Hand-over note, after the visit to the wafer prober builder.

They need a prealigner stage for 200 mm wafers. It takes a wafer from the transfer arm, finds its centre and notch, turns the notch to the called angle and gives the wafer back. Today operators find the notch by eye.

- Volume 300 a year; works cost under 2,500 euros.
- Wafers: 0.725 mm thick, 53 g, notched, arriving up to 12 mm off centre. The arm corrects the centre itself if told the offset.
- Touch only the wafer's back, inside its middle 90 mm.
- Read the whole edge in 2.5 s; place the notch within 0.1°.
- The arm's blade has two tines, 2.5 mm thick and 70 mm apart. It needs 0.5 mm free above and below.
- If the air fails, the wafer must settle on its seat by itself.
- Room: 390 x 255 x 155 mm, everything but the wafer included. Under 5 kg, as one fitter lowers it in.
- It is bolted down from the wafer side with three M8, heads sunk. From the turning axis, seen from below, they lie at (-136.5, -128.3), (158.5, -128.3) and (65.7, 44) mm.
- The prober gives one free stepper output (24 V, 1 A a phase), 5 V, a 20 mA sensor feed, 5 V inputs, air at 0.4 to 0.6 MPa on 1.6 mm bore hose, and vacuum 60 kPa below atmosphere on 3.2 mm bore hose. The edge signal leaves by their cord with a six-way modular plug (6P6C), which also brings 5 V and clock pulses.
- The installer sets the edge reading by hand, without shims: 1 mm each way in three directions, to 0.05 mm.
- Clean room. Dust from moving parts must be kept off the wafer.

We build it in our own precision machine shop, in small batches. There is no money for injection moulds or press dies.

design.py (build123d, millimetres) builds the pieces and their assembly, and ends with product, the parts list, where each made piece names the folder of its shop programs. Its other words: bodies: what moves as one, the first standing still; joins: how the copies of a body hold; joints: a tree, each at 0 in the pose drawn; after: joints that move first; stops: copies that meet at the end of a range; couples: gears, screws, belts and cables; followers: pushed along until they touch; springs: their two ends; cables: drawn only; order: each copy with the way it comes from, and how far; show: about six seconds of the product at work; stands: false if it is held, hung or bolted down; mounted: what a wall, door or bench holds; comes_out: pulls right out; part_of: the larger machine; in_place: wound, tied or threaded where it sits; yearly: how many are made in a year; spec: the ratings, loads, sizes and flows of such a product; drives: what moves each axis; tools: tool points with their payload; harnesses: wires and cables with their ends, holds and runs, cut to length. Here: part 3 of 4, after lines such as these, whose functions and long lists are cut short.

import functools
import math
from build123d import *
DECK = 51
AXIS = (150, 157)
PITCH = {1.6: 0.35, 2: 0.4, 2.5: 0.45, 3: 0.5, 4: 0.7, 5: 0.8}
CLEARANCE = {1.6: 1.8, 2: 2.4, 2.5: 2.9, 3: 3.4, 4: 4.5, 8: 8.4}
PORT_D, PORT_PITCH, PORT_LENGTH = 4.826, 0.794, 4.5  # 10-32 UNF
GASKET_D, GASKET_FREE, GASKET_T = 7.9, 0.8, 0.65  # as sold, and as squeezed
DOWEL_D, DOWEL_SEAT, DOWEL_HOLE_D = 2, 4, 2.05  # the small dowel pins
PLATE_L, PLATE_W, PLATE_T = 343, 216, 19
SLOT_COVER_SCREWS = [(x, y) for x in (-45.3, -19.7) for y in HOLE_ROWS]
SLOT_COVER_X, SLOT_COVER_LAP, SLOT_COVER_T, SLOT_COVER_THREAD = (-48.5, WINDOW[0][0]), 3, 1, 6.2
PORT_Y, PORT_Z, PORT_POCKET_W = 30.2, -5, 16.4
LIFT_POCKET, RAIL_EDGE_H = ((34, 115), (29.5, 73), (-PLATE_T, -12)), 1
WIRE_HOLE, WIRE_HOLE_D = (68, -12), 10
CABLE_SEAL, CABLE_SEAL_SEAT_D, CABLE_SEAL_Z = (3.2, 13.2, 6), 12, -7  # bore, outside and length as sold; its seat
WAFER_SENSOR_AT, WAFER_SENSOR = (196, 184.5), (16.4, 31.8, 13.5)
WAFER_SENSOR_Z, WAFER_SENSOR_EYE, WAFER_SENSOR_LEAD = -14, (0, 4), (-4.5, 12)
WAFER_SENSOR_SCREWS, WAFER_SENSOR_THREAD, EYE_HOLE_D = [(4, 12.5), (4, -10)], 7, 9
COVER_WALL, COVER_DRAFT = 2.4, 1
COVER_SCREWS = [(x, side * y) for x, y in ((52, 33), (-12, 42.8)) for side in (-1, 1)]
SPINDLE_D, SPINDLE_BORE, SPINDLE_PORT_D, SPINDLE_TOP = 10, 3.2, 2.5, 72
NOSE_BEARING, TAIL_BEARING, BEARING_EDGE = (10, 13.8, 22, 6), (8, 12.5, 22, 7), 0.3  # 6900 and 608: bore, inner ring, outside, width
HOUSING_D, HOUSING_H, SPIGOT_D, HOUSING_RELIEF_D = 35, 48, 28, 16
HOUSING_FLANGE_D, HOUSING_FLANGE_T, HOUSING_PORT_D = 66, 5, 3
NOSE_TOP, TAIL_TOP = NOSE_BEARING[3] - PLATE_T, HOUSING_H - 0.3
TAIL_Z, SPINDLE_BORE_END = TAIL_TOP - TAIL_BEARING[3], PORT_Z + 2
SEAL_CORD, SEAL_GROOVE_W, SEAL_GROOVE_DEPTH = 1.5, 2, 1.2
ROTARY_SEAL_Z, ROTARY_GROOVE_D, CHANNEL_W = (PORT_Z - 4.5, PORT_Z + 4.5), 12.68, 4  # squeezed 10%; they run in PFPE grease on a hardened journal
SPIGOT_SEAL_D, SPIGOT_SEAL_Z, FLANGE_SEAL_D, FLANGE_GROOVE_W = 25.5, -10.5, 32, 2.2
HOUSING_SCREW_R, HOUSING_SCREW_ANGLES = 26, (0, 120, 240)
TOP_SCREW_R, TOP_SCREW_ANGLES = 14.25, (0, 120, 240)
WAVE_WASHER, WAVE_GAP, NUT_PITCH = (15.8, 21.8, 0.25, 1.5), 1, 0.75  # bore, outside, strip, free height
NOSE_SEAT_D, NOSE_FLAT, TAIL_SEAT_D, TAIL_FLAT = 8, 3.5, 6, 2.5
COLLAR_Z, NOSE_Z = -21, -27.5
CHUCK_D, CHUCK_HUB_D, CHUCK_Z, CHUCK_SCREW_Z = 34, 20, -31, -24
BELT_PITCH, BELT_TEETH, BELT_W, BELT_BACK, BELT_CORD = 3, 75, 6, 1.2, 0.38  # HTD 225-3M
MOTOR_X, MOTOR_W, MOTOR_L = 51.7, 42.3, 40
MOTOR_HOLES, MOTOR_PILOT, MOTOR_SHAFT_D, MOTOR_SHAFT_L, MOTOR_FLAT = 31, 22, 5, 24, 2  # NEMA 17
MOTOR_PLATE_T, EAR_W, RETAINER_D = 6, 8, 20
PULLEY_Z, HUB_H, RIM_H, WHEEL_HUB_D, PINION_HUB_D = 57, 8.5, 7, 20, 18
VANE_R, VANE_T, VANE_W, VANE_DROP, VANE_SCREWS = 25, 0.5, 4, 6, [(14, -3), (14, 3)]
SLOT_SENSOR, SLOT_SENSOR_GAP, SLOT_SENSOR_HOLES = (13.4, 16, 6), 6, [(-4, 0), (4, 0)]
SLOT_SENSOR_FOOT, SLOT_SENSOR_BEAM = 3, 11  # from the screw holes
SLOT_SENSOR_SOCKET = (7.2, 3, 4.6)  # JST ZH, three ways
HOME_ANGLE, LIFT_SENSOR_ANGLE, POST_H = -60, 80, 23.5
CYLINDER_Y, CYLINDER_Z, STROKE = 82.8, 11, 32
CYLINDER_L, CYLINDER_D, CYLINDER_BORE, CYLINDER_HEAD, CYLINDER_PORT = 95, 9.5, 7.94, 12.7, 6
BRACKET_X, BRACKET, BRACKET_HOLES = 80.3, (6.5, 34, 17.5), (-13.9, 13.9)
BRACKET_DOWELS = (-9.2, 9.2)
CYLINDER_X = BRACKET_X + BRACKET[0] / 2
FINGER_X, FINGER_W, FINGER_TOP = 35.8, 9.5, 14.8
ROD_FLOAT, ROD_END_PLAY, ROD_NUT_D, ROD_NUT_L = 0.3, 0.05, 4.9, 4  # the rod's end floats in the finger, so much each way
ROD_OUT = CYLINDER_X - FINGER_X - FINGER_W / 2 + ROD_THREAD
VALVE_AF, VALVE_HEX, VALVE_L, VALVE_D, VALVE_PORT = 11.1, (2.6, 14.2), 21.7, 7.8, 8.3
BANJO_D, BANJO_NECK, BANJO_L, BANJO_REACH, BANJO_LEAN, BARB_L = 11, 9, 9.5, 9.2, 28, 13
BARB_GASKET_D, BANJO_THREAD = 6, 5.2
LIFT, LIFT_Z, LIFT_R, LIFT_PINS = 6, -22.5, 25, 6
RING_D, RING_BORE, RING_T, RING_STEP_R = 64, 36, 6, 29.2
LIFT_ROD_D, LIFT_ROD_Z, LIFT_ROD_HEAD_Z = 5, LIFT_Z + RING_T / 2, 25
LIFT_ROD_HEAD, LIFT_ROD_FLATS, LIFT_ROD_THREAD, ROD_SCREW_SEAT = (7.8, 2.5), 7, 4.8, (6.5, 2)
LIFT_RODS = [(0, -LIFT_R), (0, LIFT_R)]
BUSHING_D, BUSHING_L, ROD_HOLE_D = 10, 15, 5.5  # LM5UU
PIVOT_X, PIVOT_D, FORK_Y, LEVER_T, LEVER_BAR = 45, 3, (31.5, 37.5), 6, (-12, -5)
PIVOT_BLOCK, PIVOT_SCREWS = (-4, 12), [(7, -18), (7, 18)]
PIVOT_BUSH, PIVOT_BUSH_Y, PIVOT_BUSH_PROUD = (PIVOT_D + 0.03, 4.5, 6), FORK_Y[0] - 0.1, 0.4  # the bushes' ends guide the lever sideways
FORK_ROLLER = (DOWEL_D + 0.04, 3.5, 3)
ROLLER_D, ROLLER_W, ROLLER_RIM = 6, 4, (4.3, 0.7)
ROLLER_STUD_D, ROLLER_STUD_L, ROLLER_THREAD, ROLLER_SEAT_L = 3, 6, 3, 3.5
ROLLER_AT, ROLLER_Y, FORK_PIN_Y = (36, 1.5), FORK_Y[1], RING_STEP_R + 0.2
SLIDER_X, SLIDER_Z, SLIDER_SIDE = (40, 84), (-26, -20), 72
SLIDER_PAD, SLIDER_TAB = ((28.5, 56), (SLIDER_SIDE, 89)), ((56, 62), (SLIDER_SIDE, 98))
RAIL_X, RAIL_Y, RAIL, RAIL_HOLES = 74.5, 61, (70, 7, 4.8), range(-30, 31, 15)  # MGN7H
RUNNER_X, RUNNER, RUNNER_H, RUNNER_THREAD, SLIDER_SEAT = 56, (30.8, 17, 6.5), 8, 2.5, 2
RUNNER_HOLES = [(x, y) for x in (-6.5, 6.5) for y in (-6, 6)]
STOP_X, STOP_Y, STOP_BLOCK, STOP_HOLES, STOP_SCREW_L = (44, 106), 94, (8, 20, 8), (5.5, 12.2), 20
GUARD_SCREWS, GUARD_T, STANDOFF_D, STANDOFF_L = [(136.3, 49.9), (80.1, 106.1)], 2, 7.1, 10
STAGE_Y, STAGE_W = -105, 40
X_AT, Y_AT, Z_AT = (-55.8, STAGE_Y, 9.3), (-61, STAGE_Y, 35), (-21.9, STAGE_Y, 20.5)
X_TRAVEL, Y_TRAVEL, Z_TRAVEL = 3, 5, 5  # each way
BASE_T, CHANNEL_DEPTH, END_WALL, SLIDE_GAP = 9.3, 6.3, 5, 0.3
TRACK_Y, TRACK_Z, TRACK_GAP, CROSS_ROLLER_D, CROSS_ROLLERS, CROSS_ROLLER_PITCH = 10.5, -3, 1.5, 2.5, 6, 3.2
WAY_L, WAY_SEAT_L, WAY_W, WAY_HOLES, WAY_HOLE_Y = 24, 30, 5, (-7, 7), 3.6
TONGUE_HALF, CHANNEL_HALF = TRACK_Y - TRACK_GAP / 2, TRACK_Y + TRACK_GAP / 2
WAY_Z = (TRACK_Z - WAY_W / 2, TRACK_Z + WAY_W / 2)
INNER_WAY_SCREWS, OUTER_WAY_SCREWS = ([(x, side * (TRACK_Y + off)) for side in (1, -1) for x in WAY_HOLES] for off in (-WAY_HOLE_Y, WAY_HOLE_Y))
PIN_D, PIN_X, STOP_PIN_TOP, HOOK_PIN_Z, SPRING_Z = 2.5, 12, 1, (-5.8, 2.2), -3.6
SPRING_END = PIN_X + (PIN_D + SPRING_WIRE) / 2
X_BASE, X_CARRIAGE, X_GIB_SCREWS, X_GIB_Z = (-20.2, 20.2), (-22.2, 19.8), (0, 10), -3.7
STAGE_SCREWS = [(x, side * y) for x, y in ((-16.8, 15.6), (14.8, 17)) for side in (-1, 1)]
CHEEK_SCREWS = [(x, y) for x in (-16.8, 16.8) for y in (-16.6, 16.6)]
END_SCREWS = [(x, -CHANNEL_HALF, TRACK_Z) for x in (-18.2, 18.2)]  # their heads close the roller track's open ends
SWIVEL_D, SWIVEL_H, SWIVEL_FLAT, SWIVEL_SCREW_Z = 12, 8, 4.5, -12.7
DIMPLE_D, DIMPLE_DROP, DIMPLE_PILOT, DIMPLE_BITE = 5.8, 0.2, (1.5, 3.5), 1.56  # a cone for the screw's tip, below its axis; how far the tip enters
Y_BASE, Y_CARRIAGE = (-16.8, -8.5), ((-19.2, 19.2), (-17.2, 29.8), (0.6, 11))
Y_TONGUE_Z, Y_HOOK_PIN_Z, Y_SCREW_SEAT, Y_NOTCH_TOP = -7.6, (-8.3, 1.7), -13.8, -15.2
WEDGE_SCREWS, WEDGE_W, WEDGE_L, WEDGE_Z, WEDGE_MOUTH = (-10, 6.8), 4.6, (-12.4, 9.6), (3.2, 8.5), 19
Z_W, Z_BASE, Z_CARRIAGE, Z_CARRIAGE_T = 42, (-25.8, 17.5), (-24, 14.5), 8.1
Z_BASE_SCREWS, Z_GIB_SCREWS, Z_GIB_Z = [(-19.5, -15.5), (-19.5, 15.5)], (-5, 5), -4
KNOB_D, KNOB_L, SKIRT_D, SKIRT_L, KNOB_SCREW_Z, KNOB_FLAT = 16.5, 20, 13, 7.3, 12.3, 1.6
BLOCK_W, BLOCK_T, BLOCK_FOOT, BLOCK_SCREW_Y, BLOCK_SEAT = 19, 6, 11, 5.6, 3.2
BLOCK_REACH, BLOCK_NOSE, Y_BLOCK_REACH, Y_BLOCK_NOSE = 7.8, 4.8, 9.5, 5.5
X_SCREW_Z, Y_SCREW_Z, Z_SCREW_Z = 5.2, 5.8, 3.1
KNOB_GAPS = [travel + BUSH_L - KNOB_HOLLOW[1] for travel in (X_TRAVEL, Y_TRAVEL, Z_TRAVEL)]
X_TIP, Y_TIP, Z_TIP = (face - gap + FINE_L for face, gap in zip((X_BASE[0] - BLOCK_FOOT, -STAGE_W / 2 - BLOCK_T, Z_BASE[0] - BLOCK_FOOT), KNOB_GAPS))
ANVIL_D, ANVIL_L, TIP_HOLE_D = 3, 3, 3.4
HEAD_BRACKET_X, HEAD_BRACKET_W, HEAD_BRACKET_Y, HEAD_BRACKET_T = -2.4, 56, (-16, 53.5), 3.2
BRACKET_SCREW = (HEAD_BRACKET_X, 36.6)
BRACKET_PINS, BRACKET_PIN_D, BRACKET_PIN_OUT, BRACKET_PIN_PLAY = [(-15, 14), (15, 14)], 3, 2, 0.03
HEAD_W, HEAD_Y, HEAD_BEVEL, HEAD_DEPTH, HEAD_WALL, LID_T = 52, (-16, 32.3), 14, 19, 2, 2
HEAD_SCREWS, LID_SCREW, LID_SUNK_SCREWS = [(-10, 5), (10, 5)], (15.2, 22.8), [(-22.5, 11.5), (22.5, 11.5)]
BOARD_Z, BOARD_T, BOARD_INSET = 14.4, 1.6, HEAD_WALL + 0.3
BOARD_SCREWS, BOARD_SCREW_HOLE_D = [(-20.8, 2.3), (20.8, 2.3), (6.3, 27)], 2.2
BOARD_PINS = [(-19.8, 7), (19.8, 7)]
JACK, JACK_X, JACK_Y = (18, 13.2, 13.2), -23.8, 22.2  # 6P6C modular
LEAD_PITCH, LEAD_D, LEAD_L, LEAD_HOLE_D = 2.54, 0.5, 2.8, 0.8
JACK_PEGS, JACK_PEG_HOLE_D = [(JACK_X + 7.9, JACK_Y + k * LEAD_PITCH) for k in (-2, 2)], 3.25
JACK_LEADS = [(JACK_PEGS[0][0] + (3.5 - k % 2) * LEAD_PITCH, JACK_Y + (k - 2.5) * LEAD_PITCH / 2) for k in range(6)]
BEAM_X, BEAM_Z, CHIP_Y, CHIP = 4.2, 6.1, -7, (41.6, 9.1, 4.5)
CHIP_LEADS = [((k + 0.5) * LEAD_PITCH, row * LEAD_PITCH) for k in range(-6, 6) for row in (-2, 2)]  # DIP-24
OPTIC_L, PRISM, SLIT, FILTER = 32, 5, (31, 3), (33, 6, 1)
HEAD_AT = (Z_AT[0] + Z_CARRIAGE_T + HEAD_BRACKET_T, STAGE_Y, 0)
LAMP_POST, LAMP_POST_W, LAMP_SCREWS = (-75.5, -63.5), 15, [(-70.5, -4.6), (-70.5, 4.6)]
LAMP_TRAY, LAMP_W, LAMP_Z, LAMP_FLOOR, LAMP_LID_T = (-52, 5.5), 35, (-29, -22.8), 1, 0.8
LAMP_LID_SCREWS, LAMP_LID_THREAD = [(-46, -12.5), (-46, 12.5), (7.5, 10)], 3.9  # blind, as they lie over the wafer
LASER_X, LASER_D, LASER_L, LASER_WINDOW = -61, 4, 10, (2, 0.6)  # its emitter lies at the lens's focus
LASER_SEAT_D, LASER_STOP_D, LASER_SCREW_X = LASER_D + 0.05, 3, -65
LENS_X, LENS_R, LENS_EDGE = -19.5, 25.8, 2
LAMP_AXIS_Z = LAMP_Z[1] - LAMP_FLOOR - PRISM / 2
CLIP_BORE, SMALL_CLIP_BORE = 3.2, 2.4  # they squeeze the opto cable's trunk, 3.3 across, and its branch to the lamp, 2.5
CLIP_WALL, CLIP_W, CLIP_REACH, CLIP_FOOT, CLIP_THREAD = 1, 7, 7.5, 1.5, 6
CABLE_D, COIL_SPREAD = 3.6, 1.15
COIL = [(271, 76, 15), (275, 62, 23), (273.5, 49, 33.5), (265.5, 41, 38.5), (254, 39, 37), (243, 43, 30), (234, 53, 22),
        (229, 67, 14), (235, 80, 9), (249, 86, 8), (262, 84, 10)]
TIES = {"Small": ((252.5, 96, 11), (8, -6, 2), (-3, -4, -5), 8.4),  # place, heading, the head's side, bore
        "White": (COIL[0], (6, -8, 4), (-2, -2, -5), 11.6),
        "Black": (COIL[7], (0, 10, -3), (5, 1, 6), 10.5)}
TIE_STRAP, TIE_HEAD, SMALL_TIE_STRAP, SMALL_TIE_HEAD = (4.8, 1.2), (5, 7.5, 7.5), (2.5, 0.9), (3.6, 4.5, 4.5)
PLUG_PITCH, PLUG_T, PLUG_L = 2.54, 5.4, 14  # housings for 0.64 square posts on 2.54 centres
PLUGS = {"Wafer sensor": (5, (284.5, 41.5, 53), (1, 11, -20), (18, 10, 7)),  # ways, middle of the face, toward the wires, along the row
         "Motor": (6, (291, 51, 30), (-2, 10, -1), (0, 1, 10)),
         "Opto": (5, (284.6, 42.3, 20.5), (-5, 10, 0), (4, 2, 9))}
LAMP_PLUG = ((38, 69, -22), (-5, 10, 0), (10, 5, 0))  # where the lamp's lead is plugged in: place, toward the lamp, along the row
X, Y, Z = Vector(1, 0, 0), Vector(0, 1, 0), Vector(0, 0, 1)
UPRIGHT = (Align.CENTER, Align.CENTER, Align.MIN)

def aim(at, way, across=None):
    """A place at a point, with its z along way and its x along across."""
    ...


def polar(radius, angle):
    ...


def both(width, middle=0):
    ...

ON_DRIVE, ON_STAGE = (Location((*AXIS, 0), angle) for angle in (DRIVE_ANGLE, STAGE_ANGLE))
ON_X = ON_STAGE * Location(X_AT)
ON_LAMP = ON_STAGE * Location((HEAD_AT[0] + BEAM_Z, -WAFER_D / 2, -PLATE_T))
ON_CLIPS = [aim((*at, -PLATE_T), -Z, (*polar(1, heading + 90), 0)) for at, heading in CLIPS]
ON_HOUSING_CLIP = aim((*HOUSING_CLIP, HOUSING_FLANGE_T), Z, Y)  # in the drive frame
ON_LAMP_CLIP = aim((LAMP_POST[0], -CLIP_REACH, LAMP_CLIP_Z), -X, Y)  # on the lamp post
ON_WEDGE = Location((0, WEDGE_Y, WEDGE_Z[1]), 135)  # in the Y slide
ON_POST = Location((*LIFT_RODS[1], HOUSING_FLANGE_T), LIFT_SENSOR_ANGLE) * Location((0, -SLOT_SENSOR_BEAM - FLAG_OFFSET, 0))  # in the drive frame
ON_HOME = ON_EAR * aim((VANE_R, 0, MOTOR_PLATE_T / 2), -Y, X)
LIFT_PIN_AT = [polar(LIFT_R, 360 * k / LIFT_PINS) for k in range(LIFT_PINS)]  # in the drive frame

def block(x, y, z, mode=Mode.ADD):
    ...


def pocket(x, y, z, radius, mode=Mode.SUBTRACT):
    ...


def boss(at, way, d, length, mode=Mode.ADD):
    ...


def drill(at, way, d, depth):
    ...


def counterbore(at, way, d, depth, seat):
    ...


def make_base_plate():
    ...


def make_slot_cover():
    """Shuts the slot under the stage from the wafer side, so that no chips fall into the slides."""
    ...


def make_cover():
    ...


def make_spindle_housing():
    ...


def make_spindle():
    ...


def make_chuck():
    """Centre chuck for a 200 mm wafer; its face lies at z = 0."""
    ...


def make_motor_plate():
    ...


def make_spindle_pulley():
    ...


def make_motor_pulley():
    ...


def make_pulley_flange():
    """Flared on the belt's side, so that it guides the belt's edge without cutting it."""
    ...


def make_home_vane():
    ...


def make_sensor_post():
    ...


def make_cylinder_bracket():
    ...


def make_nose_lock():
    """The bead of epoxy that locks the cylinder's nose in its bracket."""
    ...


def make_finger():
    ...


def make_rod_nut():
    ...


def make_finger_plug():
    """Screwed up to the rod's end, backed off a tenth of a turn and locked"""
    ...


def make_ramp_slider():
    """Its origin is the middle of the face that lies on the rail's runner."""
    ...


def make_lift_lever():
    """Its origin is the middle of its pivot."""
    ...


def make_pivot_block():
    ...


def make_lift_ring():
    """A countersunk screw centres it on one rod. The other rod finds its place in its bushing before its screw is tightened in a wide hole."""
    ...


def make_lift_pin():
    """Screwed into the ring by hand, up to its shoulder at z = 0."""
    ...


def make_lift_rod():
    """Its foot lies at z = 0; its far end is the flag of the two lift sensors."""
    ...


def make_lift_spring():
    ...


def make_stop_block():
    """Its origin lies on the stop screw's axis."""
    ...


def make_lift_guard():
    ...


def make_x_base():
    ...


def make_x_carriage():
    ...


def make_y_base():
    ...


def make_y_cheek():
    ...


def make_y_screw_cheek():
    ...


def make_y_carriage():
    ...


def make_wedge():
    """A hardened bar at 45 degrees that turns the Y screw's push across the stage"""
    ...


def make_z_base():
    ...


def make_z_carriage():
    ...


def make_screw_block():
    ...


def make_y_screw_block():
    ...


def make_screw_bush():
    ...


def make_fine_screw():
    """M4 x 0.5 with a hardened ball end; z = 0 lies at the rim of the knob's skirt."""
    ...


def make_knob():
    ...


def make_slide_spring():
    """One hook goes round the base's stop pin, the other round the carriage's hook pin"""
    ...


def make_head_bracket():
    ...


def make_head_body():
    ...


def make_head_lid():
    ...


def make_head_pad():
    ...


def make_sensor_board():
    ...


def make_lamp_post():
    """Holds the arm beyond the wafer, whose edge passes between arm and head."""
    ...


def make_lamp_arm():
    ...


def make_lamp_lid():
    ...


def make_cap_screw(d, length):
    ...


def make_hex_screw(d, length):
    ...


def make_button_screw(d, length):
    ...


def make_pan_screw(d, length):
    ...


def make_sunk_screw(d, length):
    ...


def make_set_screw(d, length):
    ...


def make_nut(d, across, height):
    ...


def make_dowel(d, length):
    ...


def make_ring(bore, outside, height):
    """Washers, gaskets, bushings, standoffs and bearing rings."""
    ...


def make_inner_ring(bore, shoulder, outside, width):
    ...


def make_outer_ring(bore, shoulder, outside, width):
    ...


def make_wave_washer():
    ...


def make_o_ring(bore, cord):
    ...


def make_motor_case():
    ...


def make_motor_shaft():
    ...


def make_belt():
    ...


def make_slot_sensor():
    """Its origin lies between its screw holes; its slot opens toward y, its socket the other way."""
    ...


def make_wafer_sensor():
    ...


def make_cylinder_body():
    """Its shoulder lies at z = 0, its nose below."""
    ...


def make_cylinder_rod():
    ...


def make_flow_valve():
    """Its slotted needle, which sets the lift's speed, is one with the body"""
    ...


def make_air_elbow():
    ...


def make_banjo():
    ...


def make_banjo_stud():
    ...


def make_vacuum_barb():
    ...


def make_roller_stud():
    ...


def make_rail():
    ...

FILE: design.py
def make_rail_runner():
    length, width, height = RUNNER
    with BuildPart() as runner:
        block(both(length), both(width), (RUNNER_H - height, RUNNER_H))
        block(both(length), both(RAIL[1] + 0.1), (0, RAIL[2] + 0.1), Mode.SUBTRACT)
        for y in both(RAIL[1]):
            boss((-length / 2, y, 3.3), X, 1.3, length)
        for at in RUNNER_HOLES:
            drill((*at, RUNNER_H), -Z, 2, RUNNER_THREAD)
    return runner.part


def way(side):
    """A hardened vee way on one side of the rollers, which run along x."""
    block(both(WAY_L), sorted((side * TRACK_GAP / 2, side * (TRACK_GAP / 2 + WAY_W))), both(WAY_W))
    Box(WAY_L, CROSS_ROLLER_D, CROSS_ROLLER_D, rotation=(45, 0, 0), mode=Mode.SUBTRACT)


def make_outer_way():
    with BuildPart() as outer:
        way(1)
        for x in WAY_HOLES:
            drill((x, WAY_HOLE_Y, -WAY_W / 2), Z, 2, WAY_W)
    return outer.part


def make_inner_way():
    with BuildPart() as inner:
        way(-1)
        for x in WAY_HOLES:
            counterbore((x, -WAY_HOLE_Y, -WAY_W / 2), Z, 1.6, WAY_W, 1.8)
    return inner.part


def make_roller_cage():
    with BuildPart() as cage:
        Box(CROSS_ROLLERS * CROSS_ROLLER_PITCH, TRACK_GAP - 0.5, WAY_W - 0.5)
        for k, place in enumerate(GridLocations(CROSS_ROLLER_PITCH, 0, CROSS_ROLLERS, 1).locations):
            with Locations(place):
                Cylinder(CROSS_ROLLER_D / 2 - 0.01, CROSS_ROLLER_D - 0.1, rotation=(45 + 90 * k, 0, 0))
    return cage.part


def make_jack():
    """Its mouth lies at x = 0, its foot at z = 0; the latch is next to the board."""
    length, width, height = JACK
    with BuildPart() as jack:
        block((0, length), both(width), (-height, 0))
        for mouth, z in ((9.9, (1.6 - height, -4)), (6.2, (-4, -2.5)), (4, (-2.5, -1))):
            block((0, length - 4), both(mouth), z, Mode.SUBTRACT)
        for d, places in ((JACK_PEG_HOLE_D - 0.15, JACK_PEGS), (LEAD_D, JACK_LEADS)):
            for x, y in places:
                boss((x - JACK_X, y - JACK_Y, 0), Z, d, LEAD_L)
    return jack.part


def make_line_sensor():
    """Its window lies at z = 0."""
    with BuildPart() as chip:
        Box(*CHIP, align=UPRIGHT)
        for at in CHIP_LEADS:
            boss((*at, CHIP[2] / 2), Z, LEAD_D, CHIP[2] / 2 + LEAD_L)
    return chip.part


def make_filter_glass():
    with BuildPart() as glass:
        Box(*FILTER, align=UPRIGHT)
    return glass.part


def make_prism():
    """It lies along x; light passes through its faces toward -y and z."""
    half = PRISM / 2
    with BuildPart() as prism:
        with BuildSketch(Plane.YZ):
            Polygon((-half, -half), (half, half), (-half, half), align=None)
        extrude(amount=OPTIC_L / 2, both=True)
    return prism.part


def make_lens():
    half = OPTIC_L / 2
    with BuildPart() as lens:
        with BuildSketch():
            with BuildLine():
                Polyline((LENS_EDGE, half), (0, half), (0, -half), (LENS_EDGE, -half))
                RadiusArc((LENS_EDGE, -half), (LENS_EDGE, half), -LENS_R)
            make_face()
        extrude(amount=PRISM / 2, both=True)
    return lens.part


def make_laser():
    """Its face lies at z = 0. It is turned in its seat until the wide side of its fan lies along the lens."""
    with BuildPart() as laser:
        boss((0, 0, 0), -Z, LASER_D, LASER_L)
        chamfer(laser.edges().filter_by(GeomType.CIRCLE), 0.15)
        drill((0, 0, 0), -Z, *LASER_WINDOW)
    return laser.part


def make_cable_clip(bore):
    """The cable runs along y; the foot points along x."""
    r = bore / 2 + CLIP_WALL
    with BuildPart() as clip:
        boss((0, -CLIP_W / 2, r), Y, 2 * r, CLIP_W)
        block((0, CLIP_REACH + 3.5), both(CLIP_W), (0, CLIP_FOOT))
        drill((0, -CLIP_W / 2, r), Y, bore, CLIP_W)
        drill((CLIP_REACH, 0, 0), Z, CLEARANCE[3], r)
    return clip.part


def make_cable_tie(bore, strap, head):
    width, thickness = strap
    with BuildPart() as tie:
        Cylinder(bore / 2 + thickness, width)
        pocket((bore / 2, bore / 2 + head[0]), both(head[1]), both(head[2]), 0.8, Mode.ADD)
        Cylinder(bore / 2 + 0.01, head[2], mode=Mode.SUBTRACT)
        with Locations((bore / 2 + 0.6 * head[0], 0, 0)):  # the cut end of the strap
            Box(thickness, head[1] + 1.2, width)
    return tie.part


def make_plug(ways):
    """Its mating face lies at z = 0; the polarising tabs and the locking ramp point along y."""
    half = ways * PLUG_PITCH / 2 + 0.4
    with BuildPart() as plug:
        block((-half, half), both(PLUG_T), (0, PLUG_L))
        block((-half, half), (0, PLUG_T / 2 + 0.6), (0, 1.2))
        for x in ((-half, 1 - half), (half - 1, half)):
            block(x, (0, PLUG_T / 2 + 1.8), (0, 2.6))
        with GridLocations(PLUG_PITCH, 0, ways, 1):
            block(both(1.5), both(1.5), (0, 8), Mode.SUBTRACT)
            block(both(1.2), (-PLUG_T / 2, 0.8 - PLUG_T / 2), (2, 5), Mode.SUBTRACT)
    return plug.part


# Places in the product
PLATE = Location((0, 0, DECK))
DRIVE, STAGE, X_SLIDE, LAMP = (PLATE * place for place in (ON_DRIVE, ON_STAGE, ON_X, ON_LAMP))
Y_SLIDE, Z_SLIDE, HEAD = STAGE * aim(Y_AT, Z, -Y), STAGE * aim(Z_AT, X, -Z), STAGE * aim(HEAD_AT, X, Y)
SLIDES = (X_SLIDE, Y_SLIDE, Z_SLIDE)
GUIDES = [slide * Location((0, 0, 0), turn) * Location((0, TRACK_Y, TRACK_Z)) for slide in SLIDES for turn in (0, 180)]
ADJUSTERS = (X_SLIDE * aim((X_BASE[0] - BLOCK_FOOT, 0, X_SCREW_Z), -X, Z),
             Y_SLIDE * aim((0, -STAGE_W / 2 - BLOCK_T, Y_SCREW_Z), -Y, Z),
             Z_SLIDE * aim((Z_BASE[0] - BLOCK_FOOT, 0, Z_SCREW_Z), -X, Z))
KNOBS = [place * Location((0, 0, gap), turn) for place, gap, turn in zip(ADJUSTERS, KNOB_GAPS, (40, -120, -68))]
MOTOR = DRIVE * Location((MOTOR_X, 0, HOUSING_H))
MOTOR_SCREWS = [(x, y) for x in both(MOTOR_HOLES) for y in both(MOTOR_HOLES)]  # hexagon heads: two lie under the taut belt, where only a spanner reaches
VANE = DRIVE * Location((0, 0, PULLEY_Z + HUB_H), HOME_ANGLE)
HOME_SENSOR = DRIVE * Location((0, 0, HOUSING_H)) * ON_HOME
DOWN_SENSOR, UP_SENSOR = (DRIVE * ON_POST * Location((0, 0, POST_H + k * SLOT_SENSOR[2])) for k in range(2))
CABLE_SEAL_PLACE, LAMP_PLUG_PLACE = DRIVE * aim((*WIRE_HOLE, CABLE_SEAL_Z), -Z), PLATE * aim(*LAMP_PLUG)
LASER = LAMP * aim((LASER_X, 0, LAMP_AXIS_Z), X, Y)
SLOT_COVER = STAGE * Location((0, 0, -PLATE_T - SLOT_COVER_T))
WAFER_EYE = PLATE * Location((*WAFER_SENSOR_AT, WAFER_SENSOR_Z))
CYLINDER = DRIVE * aim((CYLINDER_X, CYLINDER_Y, CYLINDER_Z), X, Y)
VALVE = CYLINDER * aim((CYLINDER_HEAD / 2 + GASKET_T, 0, CYLINDER_PORT), X, -Y)
ELBOW = VALVE * aim((0, -VALVE_AF / 2 - GASKET_T, VALVE_PORT), -Y, X)
BANJO = PLATE * aim((AXIS[0], PORT_Y - GASKET_T, PORT_Z), -Y, Z) * Location((0, 0, 0), BANJO_LEAN)
BARB = BANJO * aim((BANJO_REACH, 0, BANJO_L / 2), X, Y)
UNDER_FITTING = Location((0, 0, -(GASKET_T + GASKET_FREE) / 2))
PIVOT = DRIVE * Location((PIVOT_X, 0, LIFT_Z))
ROLLER_PLACE = PIVOT * aim((ROLLER_AT[0], ROLLER_Y, ROLLER_AT[1]), Y, X)
RAIL_PLACE, RUNNER_PLACE = (DRIVE * aim((x, RAIL_Y, LIFT_POCKET[2][1]), -Z, X) for x in (RAIL_X, RUNNER_X))
STOP_Z = -PLATE_T - STOP_BLOCK[2] / 2
STOPS = [DRIVE * Location((x, STOP_Y, STOP_Z)) for x in STOP_X]
GUARD_PLACE = DRIVE * Location((0, 0, -PLATE_T - STANDOFF_L))
CLIP_PLACES = [DRIVE * ON_HOUSING_CLIP, *[PLATE * place for place in ON_CLIPS], LAMP * ON_LAMP_CLIP]
TRUNK_CLIPS, BRANCH_CLIPS = CLIP_PLACES[:3], CLIP_PLACES[3:]
TIE_PLACES = {name: PLATE * aim(*place) for name, (*place, _) in TIES.items()}
PLUG_PLACES = {name: PLATE * aim(*place) for name, (_, *place) in PLUGS.items()}

if __name__ == "__main__":
    knob, fine_screw, screw_bush, lift_pin = make_knob(), make_fine_screw(), make_screw_bush(), make_lift_pin()
    outer_way, inner_way, roller_cage = make_outer_way(), make_inner_way(), make_roller_cage()
    assembly = Compound(children=[
        PLATE * make_base_plate(),  # Base plate-1
        DRIVE * make_cover(),  # Cover-1
        *[DRIVE * Location((*at, COVER_WALL)) * make_cap_screw(3, 8) for at in COVER_SCREWS],  # Cover screw
        SLOT_COVER * make_slot_cover(),  # Slot cover-1
        *[SLOT_COVER * aim((*at, 0), -Z) * make_cap_screw(2, 6) for at in SLOT_COVER_SCREWS],  # Slot cover screw
        WAFER_EYE * make_wafer_sensor(),  # Wafer sensor-1
        *[WAFER_EYE * aim((*at, -2), -Z) * make_cap_screw(2.5, 8) for at in WAFER_SENSOR_SCREWS],  # Wafer sensor screw

        DRIVE * make_spindle_housing(),  # Spindle housing-1
        *[DRIVE * Location((*polar(HOUSING_SCREW_R, angle), HOUSING_FLANGE_T)) * make_cap_screw(4, 12) for angle in HOUSING_SCREW_ANGLES],  # Housing screw
        *[DRIVE * Location((0, 0, z)) * make_o_ring(SPINDLE_D, SEAL_CORD) for z in ROTARY_SEAL_Z],  # Rotary seal
        DRIVE * Location((0, 0, SPIGOT_SEAL_Z)) * make_o_ring(SPIGOT_SEAL_D, SEAL_CORD),  # Spigot seal-1
        DRIVE * Location((0, 0, -SEAL_GROOVE_DEPTH / 2)) * make_o_ring(FLANGE_SEAL_D, SEAL_CORD),  # Flange seal-1
        DRIVE * Location((0, 0, -PLATE_T)) * make_outer_ring(*NOSE_BEARING),  # Nose bearing outer ring-1
        DRIVE * Location((0, 0, -PLATE_T)) * make_inner_ring(*NOSE_BEARING),  # Nose bearing inner ring-1
        DRIVE * Location((0, 0, TAIL_Z)) * make_outer_ring(*TAIL_BEARING),  # Tail bearing outer ring-1
        DRIVE * Location((0, 0, TAIL_Z)) * make_inner_ring(*TAIL_BEARING),  # Tail bearing inner ring-1
        DRIVE * make_spindle(),  # Spindle-1
        DRIVE * Location((0, 0, TAIL_Z - WAVE_GAP)) * make_wave_washer(),  # Wave washer-1
        DRIVE * Location((0, 0, TAIL_TOP)) * make_nut(TAIL_BEARING[0], 13, 4),  # Spindle nut-1
        DRIVE * Location((0, 0, CHUCK_Z)) * make_chuck(),  # Chuck-1
        DRIVE * Location((0, 0, NOSE_Z - SEAL_GROOVE_DEPTH / 2)) * make_o_ring(4.5, SEAL_CORD),  # Chuck seal-1
        DRIVE * aim((-NOSE_FLAT - 6, 0, CHUCK_SCREW_Z), -X) * make_set_screw(3, 6),  # Chuck set screw-1

        DRIVE * Location((0, 0, HOUSING_H)) * make_motor_plate(),  # Motor plate-1
        *[DRIVE * Location((*polar(TOP_SCREW_R, angle), HOUSING_H + MOTOR_PLATE_T)) * make_cap_screw(3, 12) for angle in TOP_SCREW_ANGLES],  # Motor plate screw
        MOTOR * make_motor_case(),  # Motor case-1
        MOTOR * make_motor_shaft(),  # Motor shaft-1
        *[MOTOR * Location((*at, MOTOR_PLATE_T)) * make_ring(3.2, 7, 0.5) for at in MOTOR_SCREWS],  # Motor washer
        *[MOTOR * Location((*at, MOTOR_PLATE_T + 0.5)) * make_hex_screw(3, 10) for at in MOTOR_SCREWS],  # Motor screw
        DRIVE * Location((0, 0, PULLEY_Z)) * make_spindle_pulley(),  # Spindle pulley-1
        DRIVE * aim((-TAIL_FLAT - 6, 0, PULLEY_Z + HUB_H / 2), -X) * make_set_screw(4, 6),  # Spindle pulley set screw-1
        DRIVE * Location((MOTOR_X, 0, PULLEY_Z)) * make_motor_pulley(),  # Motor pulley-1
        DRIVE * Location((MOTOR_X, 0, PULLEY_Z + HUB_H + RIM_H)) * make_pulley_flange(),  # Pulley flange-1
        DRIVE * aim((MOTOR_X + MOTOR_FLAT + 6, 0, PULLEY_Z + HUB_H / 2), X) * make_set_screw(3, 6),  # Motor pulley set screw-1
        DRIVE * Location((0, 0, PULLEY_Z + HUB_H + (RIM_H - BELT_W) / 2)) * make_belt(),  # Belt-1
        VANE * make_home_vane(),  # Home vane-1

        *[VANE * aim((*at, -VANE_T), -Z) * make_cap_screw(2, 5) for at in VANE_SCREWS],  # Vane screw
        HOME_SENSOR * make_slot_sensor(),  # Home sensor-1
        *[HOME_SENSOR * Location((*at, SLOT_SENSOR[2])) * make_cap_screw(3, 10) for at in SLOT_SENSOR_HOLES],  # Home sensor screw
        DRIVE * ON_POST * make_sensor_post(),  # Sensor post-1
        *[place * make_slot_sensor() for place in (DOWN_SENSOR, UP_SENSOR)],  # Lift sensor
        *[UP_SENSOR * Location((*at, SLOT_SENSOR[2])) * make_cap_screw(3, 40) for at in SLOT_SENSOR_HOLES],  # Lift sensor screw

        BANJO * make_banjo(),  # Vacuum banjo-1
        BANJO * Location((0, 0, BANJO_L + GASKET_T), -20) * make_banjo_stud(),  # Banjo stud-1
        BARB * make_vacuum_barb(),  # Vacuum barb-1
        BARB * UNDER_FITTING * make_ring(PORT_D + 0.1, BARB_GASKET_D, GASKET_FREE),  # Barb gasket-1
        *[place * UNDER_FITTING * make_ring(PORT_D + 0.1, GASKET_D, GASKET_FREE) for place in (BANJO, BANJO * Location((0, 0, BANJO_L + GASKET_T)), VALVE, ELBOW)],  # Port gasket
        DRIVE * Location((BRACKET_X, CYLINDER_Y, 0)) * make_cylinder_bracket(),  # Cylinder bracket-1
        *[DRIVE * Location((BRACKET_X, CYLINDER_Y + y, -DOWEL_SEAT)) * make_dowel(DOWEL_D, 2 * DOWEL_SEAT) for y in BRACKET_DOWELS],  # Cylinder bracket pin
        *[DRIVE * aim((BRACKET_X, CYLINDER_Y + y, 12 - PLATE_T), -Z) * make_cap_screw(4, 20) for y in BRACKET_HOLES],  # Cylinder bracket screw
        CYLINDER * make_cylinder_body(),  # Cylinder body-1
        CYLINDER * make_cylinder_rod(),  # Cylinder rod-1
        CYLINDER * aim((0, 0, -BRACKET[0]), -Z, X) * make_nose_lock(),  # Nose lock-1
        VALVE * make_flow_valve(),  # Flow valve-1
        ELBOW * make_air_elbow(),  # Air elbow-1
        DRIVE * Location((FINGER_X, CYLINDER_Y, SLIDER_Z[1])) * make_finger(),  # Finger-1
        CYLINDER * Location((0, 0, -ROD_OUT)) * make_rod_nut(),  # Rod nut-1
        CYLINDER * aim((0, 0, -ROD_OUT - ROD_END_PLAY), -Z, X) * make_finger_plug(),  # Finger plug-1
        DRIVE * aim((FINGER_X, CYLINDER_Y, SLIDER_Z[0]), -Z) * make_sunk_screw(4, 12),  # Finger screw-1

        RAIL_PLACE * make_rail(),  # Rail-1
        RUNNER_PLACE * make_rail_runner(),  # Rail runner-1
        *[RAIL_PLACE * Location((x, 0, RAIL[2] - 2.3)) * make_cap_screw(2, 6) for x in RAIL_HOLES],  # Rail screw
        DRIVE * Location((RUNNER_X, RAIL_Y, SLIDER_Z[1])) * make_ramp_slider(),  # Ramp slider-1
        *[DRIVE * aim((RUNNER_X + x, RAIL_Y + y, SLIDER_Z[0] + SLIDER_SEAT), -Z) * make_cap_screw(2, 6) for x, y in RUNNER_HOLES],  # Slider screw
        *[place * make_stop_block() for place in STOPS],  # Stop block
        *[place * aim((0, y, 3.5 - STOP_BLOCK[2] / 2), -Z) * make_cap_screw(3, 10) for place in STOPS for y in STOP_HOLES],  # Stop block screw
        DRIVE * aim((SLIDER_TAB[0][0] - STOP_SCREW_L, STOP_Y, STOP_Z), -X) * make_set_screw(3, STOP_SCREW_L),  # Stop screw-1
        DRIVE * aim((SLIDER_TAB[0][1] + STROKE + STOP_SCREW_L, STOP_Y, STOP_Z), X) * make_set_screw(3, STOP_SCREW_L),  # Stop screw-2
        *[place * aim((side * STOP_BLOCK[0] / 2, 0, 0), side * X, Y) * make_nut(3, 5.5, 2.4) for place, side in zip(STOPS, (-1, 1))],  # Stop nut
        PIVOT * make_lift_lever(),  # Lift lever-1
        PIVOT * make_pivot_block(),  # Pivot block-1
        *[PIVOT * aim((*at, 0), -Z) * make_cap_screw(3, 10) for at in PIVOT_SCREWS],  # Pivot block screw
        *[PIVOT * aim((0, side * FORK_Y[1], 0), -side * Y) * make_dowel(PIVOT_D, 12) for side in (-1, 1)],  # Pivot pin
        *[PIVOT * aim((0, side * PIVOT_BUSH_Y, 0), -side * Y) * make_ring(*PIVOT_BUSH) for side in (-1, 1)],  # Pivot bush
        *[PIVOT * aim((-PIVOT_X, side * FORK_PIN_Y, 0), side * Y) * make_dowel(DOWEL_D, 8) for side in (-1, 1)],  # Fork pin
        *[PIVOT * aim((-PIVOT_X, side * FORK_PIN_Y, 0), side * Y) * make_ring(*FORK_ROLLER) for side in (-1, 1)],  # Fork roller
        ROLLER_PLACE * make_roller_stud(),  # Roller stud-1
        ROLLER_PLACE * Location((0, 0, ROLLER_RIM[1])) * make_ring(3.04, ROLLER_D, ROLLER_W),  # Roller-1
        ROLLER_PLACE * aim((0, 0, -ROLLER_SEAT_L), -Z, X) * make_nut(ROLLER_STUD_D, 5.5, 2.4),  # Roller nut-1
        DRIVE * Location((0, 0, LIFT_Z)) * make_lift_ring(),  # Lift ring-1
        *[DRIVE * aim((*at, LIFT_Z - RING_T / 2), -Z) * lift_pin for at in LIFT_PIN_AT],  # Lift pin
        *[DRIVE * Location((*at, LIFT_ROD_Z)) * make_lift_rod() for at in LIFT_RODS],  # Lift rod
        DRIVE * aim((*LIFT_RODS[0], LIFT_ROD_Z - RING_T), -Z) * make_sunk_screw(3, 10),  # Lift rod sunk screw-1
        DRIVE * aim((*LIFT_RODS[1], LIFT_ROD_Z - RING_T + ROD_SCREW_SEAT[1]), -Z) * make_button_screw(3, 8),  # Lift rod screw-1
        *[DRIVE * Location((*at, -BUSHING_L)) * make_ring(LIFT_ROD_D + 0.02, BUSHING_D, BUSHING_L) for at in LIFT_RODS],  # Ball bushing
        *[DRIVE * Location((*at, HOUSING_FLANGE_T)) * make_lift_spring() for at in LIFT_RODS],  # Lift spring
        GUARD_PLACE * make_lift_guard(),  # Lift guard-1
        *[GUARD_PLACE * Location(at) * make_ring(4, STANDOFF_D, STANDOFF_L) for at in GUARD_SCREWS],  # Guard standoff
        *[DRIVE * Location(at) * make_ring(4.3, 9, 0.8) for at in GUARD_SCREWS],  # Guard washer
        *[DRIVE * Location((*at, 0.8)) * make_cap_screw(4, 25) for at in GUARD_SCREWS],  # Guard screw

        X_SLIDE * make_x_base(),  # X base-1
        X_SLIDE * make_x_carriage(),  # X carriage-1
        Y_SLIDE * make_y_base(),  # Y base-1
        Y_SLIDE * make_y_cheek(),  # Y cheek-1
        Y_SLIDE * make_y_screw_cheek(),  # Y screw cheek-1
        Y_SLIDE * make_y_carriage(),  # Y carriage-1
        Z_SLIDE * make_z_base(),  # Z base-1
        Z_SLIDE * make_z_carriage(),  # Z carriage-1
        *[X_SLIDE * aim((*at, 4.5 - PLATE_T - BASE_T), -Z) * make_cap_screw(3, 20) for at in STAGE_SCREWS],  # Stage screw
        Y_SLIDE * aim((SWIVEL_FLAT - DIMPLE_BITE + 14, 0, SWIVEL_SCREW_Z), X) * make_cap_screw(3, 14),  # Spigot screw-1
        *[Y_SLIDE * aim((*at, Y_SCREW_SEAT), -Z) * make_cap_screw(2.5, 10) for at in CHEEK_SCREWS],  # Cheek screw
        *[Y_SLIDE * aim(at, Y) * make_pan_screw(1.6, 2) for at in END_SCREWS],  # Track end screw
        *[Z_SLIDE * Location((*at, -3.5)) * make_cap_screw(3, 12) for at in Z_BASE_SCREWS],  # Z base screw
        Y_SLIDE * ON_WEDGE * make_wedge(),  # Wedge-1
        *[Y_SLIDE * ON_WEDGE * Location((x, 0, Y_CARRIAGE[2][1] - WEDGE_Z[1])) * make_sunk_screw(2, 6) for x in WEDGE_SCREWS],  # Wedge screw
        *[place * outer_way for place in GUIDES],  # Outer way
        *[place * inner_way for place in GUIDES],  # Inner way
        *[place * roller_cage for place in GUIDES],  # Roller cage
        *[slide * aim((*at, WAY_Z[0] + 1.8), -Z) * make_cap_screw(1.6, 6) for slide in SLIDES for at in INNER_WAY_SCREWS],  # Inner way screw
        *[slide * aim((*at, 2.2 - BASE_T), -Z) * make_cap_screw(2, 6) for slide in (X_SLIDE, Z_SLIDE) for at in OUTER_WAY_SCREWS],  # Outer way screw
        *[Y_SLIDE * aim((*at, Y_SCREW_SEAT), -Z) * make_cap_screw(2, 12) for at in OUTER_WAY_SCREWS],  # Y way screw
        *[slide * aim((x, -CHANNEL_HALF - WAY_W - 3, X_GIB_Z), -Y) * make_set_screw(3, 3) for slide, row in ((X_SLIDE, X_GIB_SCREWS), (Y_SLIDE, [0])) for x in row],  # Preload screw
        *[Z_SLIDE * aim((x, -CHANNEL_HALF - WAY_W - 5, Z_GIB_Z), -Y) * make_button_screw(2.5, 5) for x in Z_GIB_SCREWS],  # Z preload screw
        *[slide * aim((-PIN_X, 0, STOP_PIN_TOP), -Z) * make_dowel(PIN_D, 10) for slide in (X_SLIDE, Z_SLIDE)],  # Stop pin
        Y_SLIDE * aim((-PIN_X, 0, STOP_PIN_TOP), -Z) * make_dowel(PIN_D, 16),  # Y stop pin-1
        *[slide * Location((PIN_X, 0, HOOK_PIN_Z[0])) * make_dowel(PIN_D, 8) for slide in (X_SLIDE, Z_SLIDE)],  # Hook pin
        Y_SLIDE * Location((PIN_X, 0, Y_HOOK_PIN_Z[0])) * make_dowel(PIN_D, 10),  # Y hook pin-1
        *[slide * aim((-SPRING_END, 0, SPRING_Z), X, Y) * make_slide_spring() for slide in SLIDES],  # Slide spring
        *[slide * aim((x, 0, z), X) * make_dowel(ANVIL_D, ANVIL_L) for slide, x, z in ((X_SLIDE, X_TIP, X_SCREW_Z), (Z_SLIDE, Z_TIP, Z_SCREW_Z))],  # Anvil
        *[place * make_screw_block() for place in ADJUSTERS[::2]],  # Screw block
        ADJUSTERS[1] * make_y_screw_block(),  # Y screw block-1
        *[place * Location((-BLOCK_REACH, side * BLOCK_SCREW_Y, -BLOCK_SEAT)) * make_cap_screw(2.5, 12) for place in ADJUSTERS[::2] for side in (-1, 1)],  # Block screw
        *[ADJUSTERS[1] * Location((-Y_BLOCK_REACH, side * BLOCK_SCREW_Y, -BLOCK_SEAT)) * make_cap_screw(2.5, 6) for side in (-1, 1)],  # Y block screw
        *[place * Location((0, 0, 0), turn) * screw_bush for place, turn in zip(ADJUSTERS, (180, 180, -50))],  # Screw bush
        *[place * fine_screw for place in KNOBS],  # Fine screw
        *[place * knob for place in KNOBS],  # Knob
        *[place * aim((KNOB_FLAT + 5, 0, KNOB_SCREW_Z), X) * make_set_screw(3, 5) for place in KNOBS],  # Knob set screw

        HEAD * make_head_bracket(),  # Head bracket-1
        HEAD * Location(BRACKET_SCREW) * make_button_screw(4, 8),  # Head bracket screw-1
        *[HEAD * aim((*at, BRACKET_PIN_OUT - HEAD_BRACKET_T), -Z) * make_dowel(BRACKET_PIN_D, 8) for at in BRACKET_PINS],  # Bracket pin
        HEAD * make_head_body(),  # Head body-1
        *[HEAD * Location((*at, HEAD_WALL)) * make_button_screw(2.5, 5) for at in HEAD_SCREWS],  # Head screw
        HEAD * aim((BEAM_X, HEAD_Y[0], BEAM_Z), Y, X) * make_filter_glass(),  # Filter glass-1
        HEAD * Location((BEAM_X, CHIP_Y, BEAM_Z)) * make_prism(),  # Prism-1
        HEAD * Location((0, 0, BOARD_Z)) * make_sensor_board(),  # Sensor board-1
        HEAD * Location((BEAM_X, CHIP_Y, BOARD_Z - CHIP[2])) * make_line_sensor(),  # Line sensor-1
        HEAD * Location((JACK_X, JACK_Y, BOARD_Z)) * make_jack(),  # Modular jack-1
        *[HEAD * Location((*at, BOARD_Z - DOWEL_SEAT)) * make_dowel(DOWEL_D, 6) for at in BOARD_PINS],  # Board pin
        *[HEAD * Location((*at, BOARD_Z + BOARD_T)) * make_cap_screw(2, 6) for at in BOARD_SCREWS],  # Board screw
        HEAD * Location((0, 0, HEAD_DEPTH)) * make_head_lid(),  # Head lid-1
        HEAD * Location((*LID_SCREW, HEAD_DEPTH + LID_T)) * make_button_screw(4, 8),  # Lid screw-1
        *[HEAD * Location((*at, HEAD_DEPTH + LID_T)) * make_sunk_screw(2, 6) for at in LID_SUNK_SCREWS],  # Lid sunk screw
        HEAD * Location((0, 0, HEAD_DEPTH + LID_T)) * make_head_pad(),  # Head pad-1

        LAMP * make_lamp_post(),  # Lamp post-1
        LAMP * make_lamp_arm(),  # Lamp arm-1
        *[LAMP * aim((*at, LAMP_Z[0]), -Z) * make_cap_screw(3, 35) for at in LAMP_SCREWS],  # Lamp arm screw
        LASER * make_laser(),  # Laser-1
        LAMP * aim((LASER_SCREW_X, -LASER_D / 2 - 5, LAMP_AXIS_Z), -Y) * make_set_screw(2.5, 5),  # Laser set screw-1
        LAMP * Location((LENS_X, 0, LAMP_AXIS_Z)) * make_lens(),  # Lens-1
        LAMP * Location((0, 0, LAMP_AXIS_Z), -90) * make_prism(),  # Prism-2
        LAMP * Location((0, 0, LAMP_Z[0] - LAMP_LID_T)) * make_lamp_lid(),  # Lamp lid-1
        *[LAMP * aim((*at, LAMP_Z[0] - LAMP_LID_T), -Z) * make_cap_screw(2, 4) for at in LAMP_LID_SCREWS],  # Lamp lid screw

        *[place * make_cable_clip(CLIP_BORE) for place in TRUNK_CLIPS],  # Cable clip
        *[place * make_cable_clip(SMALL_CLIP_BORE) for place in BRANCH_CLIPS],  # Small cable clip
        *[place * Location((CLIP_REACH, 0, CLIP_FOOT)) * make_button_screw(3, 6) for place in CLIP_PLACES],  # Clip screw
        CABLE_SEAL_PLACE * make_ring(*CABLE_SEAL),  # Cable seal-1
        TIE_PLACES["Small"] * make_cable_tie(TIES["Small"][3], SMALL_TIE_STRAP, SMALL_TIE_HEAD),  # Small tie-1
        TIE_PLACES["White"] * make_cable_tie(TIES["White"][3], TIE_STRAP, TIE_HEAD),  # White tie-1
        TIE_PLACES["Black"] * make_cable_tie(TIES["Black"][3], TIE_STRAP, TIE_HEAD),  # Black tie-1
        PLUG_PLACES["Wafer sensor"] * make_plug(PLUGS["Wafer sensor"][0]),  # Wafer sensor plug-1
        PLUG_PLACES["Motor"] * make_plug(PLUGS["Motor"][0]),  # Motor plug-1
        PLUG_PLACES["Opto"] * make_plug(PLUGS["Opto"][0]),  # Opto plug-1
    ])


def point(place, *at):
    return [round(v, 3) for v in (place * Location(Vector(*at))).position]


def heading(place, way):
    return [round(v, 6) for v in (place * Location(Vector(way))).position - place.position]


def copies(name, last, first=1):
    return [f"{name}-{k}" for k in range(first, last + 1)]


def made(material, finish, *names, **more):
    return {name: {"folder": name.lower().replace(" ", "_"), "material": material, "finish": finish, **more} for name in names}


def bought(what, *names, **more):
    return {name: {"bought": what, **more} for name in names}


def thread(male, d, start, end, pitch=None):
    return {"male": male, "d": d, "pitch": pitch or PITCH[d], "from": list(start), "to": list(end)}


def several(names):
    return [names] if isinstance(names, str) else names


def put(names, way=Z, travel=30, place=PLATE, **more):
    return {"put": several(names), "from": heading(place, way), "travel": travel, **more}


def group(name, first, *steps):
    return {"group": name, "steps": [{"put": several(first)}, *steps]}


def guide_steps(k):
    """Fits the hook pin, spring and both roller guides to the carriage of slide k."""
    slide = SLIDES[k - 1]
    return [put(HOOK_PINS[k - 1], -Z, 15, slide), put(f"Slide spring-{k}", -Z, 15, slide),
            *[put([f"Inner way-{n}", f"Roller cage-{n}", f"Outer way-{n}"], -Z, 15, slide) for n in (2 * k - 1, 2 * k)],
            put(copies("Inner way screw", 4 * k, 4 * k - 3), -Z, 15, slide)]


def adjuster_steps(k, screw_block, screws):
    return [*[put(names, Z, 50, ADJUSTERS[k - 1]) for names in (screw_block, screws, f"Screw bush-{k}", f"Fine screw-{k}", f"Knob-{k}")],
            put(f"Knob set screw-{k}", X, 15, KNOBS[k - 1])]


def fixed_half(k):
    return [*copies("Outer way", 2 * k, 2 * k - 1), *copies("Roller cage", 2 * k, 2 * k - 1), f"Screw bush-{k}"]


def moving_half(k):
    return [*copies("Inner way", 2 * k, 2 * k - 1), *copies("Inner way screw", 4 * k, 4 * k - 3), HOOK_PINS[k - 1]]


def beside(at, way, lane):
    """A point beside the bundle's middle; lane is how far outward and upward."""
    return point(PLATE * aim(at, way, Z.cross(Vector(way))), *lane)


def lane_in(tie, angle):
    """A strand's place in a tie: against the strap at an angle, or in the middle."""
    return Vector(0, 0) if angle is None else Vector(polar((TIES[tie][3] - CABLE_D) / 2, angle))


def tied(tie, angle):
    at, way, *_ = TIES[tie]
    return beside(at, way, lane_in(tie, angle))


def coiled(tie, leave, arrive):
    """A strand's points round the coil, from the white or black tie into the other one."""
    other, first, last = ("Black", 0, 7) if tie == "White" else ("White", 7, len(COIL))
    start, end = lane_in(tie, leave), lane_in(other, arrive)
    return [*[beside(COIL[k], Vector(COIL[(k + 1) % len(COIL)]) - Vector(COIL[k - 1]), COIL_SPREAD * (start + (end - start) * (k - first) / (last - first)))
              for k in range(first + 1, last)], tied(other, arrive)]


def led_by(place, *points):
    return [point(place, *at) for at in points]


def wire_end(on, by, place, at, out, row=X, **more):
    return {"on": on, "by": by, "at": point(place, *at), "out": heading(place, out), "row": heading(place, row), **more}


def plug_end(name, out=Z, **more):
    return wire_end(f"{name} plug-1", f"KK {PLUGS[name][0]}", PLUG_PLACES[name], (0, 0, PLUG_L), out, drawn=f"{name} plug-1", **more)


def sensor_end(on, place, **more):
    return wire_end(on, "JST ZH 3", place, (0, -SLOT_SENSOR_FOOT - SLOT_SENSOR_SOCKET[1], SLOT_SENSOR[2] / 2), -Y, keyed="by the signal wire's colour", **more)


def lamp_plug_end(out, mate, **more):
    return {"by": "PicoBlade 2", "at": point(LAMP_PLUG_PLACE), "out": heading(LAMP_PLUG_PLACE, out), "row": heading(LAMP_PLUG_PLACE, X), "mates": mate, **more}


def hold(place, at, along, **more):
    return {"at": point(place, *at), "along": heading(place, along), **more}


def run(start, length, end, *points, **more):
    """A run that is bent by hand to a fair curve through its points."""
    if len(points) > 2:
        curve = Edge.make_spline([Vector(at) for at in points])
        steps = round(curve.length / 5)
        points = led_by(Location(), *[curve @ (k / steps) for k in range(steps + 1)])
    return {"via": [start, length, *points, end], "dressed": True, **more}


ALUMINIUM, DARK_STEEL, STAINLESS = "aluminium 6061-T6", "blackened steel", "stainless steel"
BLACK, HARD_COAT = "#1c1c1e anodised aluminium", "#4a4844 anodised aluminium"
PORT_STUD = thread(True, PORT_D, (0, 0, 0), (0, 0, -PORT_LENGTH), PORT_PITCH)
# The stage's axes: number, name, travel each way, what the screw pushes on, stop pin
STAGE_AXES = [(1, "X", X_TRAVEL, "Anvil-1", "Stop pin-1"), (2, "Y", Y_TRAVEL, "Wedge-1", "Y stop pin-1"), (3, "Z", Z_TRAVEL, "Anvil-2", "Stop pin-2")]
HOOK_PINS = ("Hook pin-1", "Y hook pin-1", "Hook pin-2")
# Threads that are locked because they hold a setting, turn or shake: the piece, and what is screwed to it
LOCKED = {"X base-1": copies("Preload screw", 2), "Y screw cheek-1": "Preload screw-3", "Z base-1": copies("Z preload screw", 2),
          "Spindle-1": "Spindle nut-1", "Chuck-1": "Chuck set screw-1", "Motor pulley-1": "Motor pulley set screw-1",
          "Spindle pulley-1": ["Spindle pulley set screw-1", *copies("Vane screw", 2)], "Finger-1": ["Finger plug-1", "Finger screw-1"],
          "Cylinder rod-1": "Rod nut-1", "Roller stud-1": "Roller nut-1", "Lift ring-1": copies("Lift pin", LIFT_PINS),
          "Lift rod-1": "Lift rod sunk screw-1", "Lift rod-2": "Lift rod screw-1", "Y base-1": "Spigot screw-1", "Lamp arm-1": "Laser set screw-1",
          **{f"Knob-{k}": f"Knob set screw-{k}" for k, *_ in STAGE_AXES}}
# The wafer sensor's cores: net, pin of the plug, colour, amps
WAFER_SENSOR_CORES = [("WAFER", 1, "yellow", 0.002), ("EMITTER", 2, "red", 0.02), ("EMITTER_BACK", 4, "black", 0.02), ("WAFER_BACK", 5, "blue", 0.002)]
# The opto cable's supply: net, pin, colour; and its way from plug to plug, with the amps
OPTO_SUPPLY = [("+5V", 1, "red"), ("0V", 2, "black")]
OPTO_CHAIN = [("plug", "lamp", 0.07), ("lamp", "home", 0.045), ("home", "down", 0.03), ("down", "up", 0.015)]

product = {
    "name": "200 mm wafer prealigner stage",
    "yearly": 300,
    "stands": False, "mounted": ["Base plate-1"], "part_of": "wafer prober",
    "pieces": {
        **made(ALUMINIUM, "#958c87 anodised aluminium", "Base plate"),
        **made("ABS", "black plastic", "Cover"),
        **made(ALUMINIUM, "aluminium", "Spindle housing", "Motor plate", "Spindle pulley", "Motor pulley", "Pulley flange", "Sensor post", "Knob"),
        **made(ALUMINIUM, HARD_COAT, "Chuck", "Ramp slider", "Lift lever"),
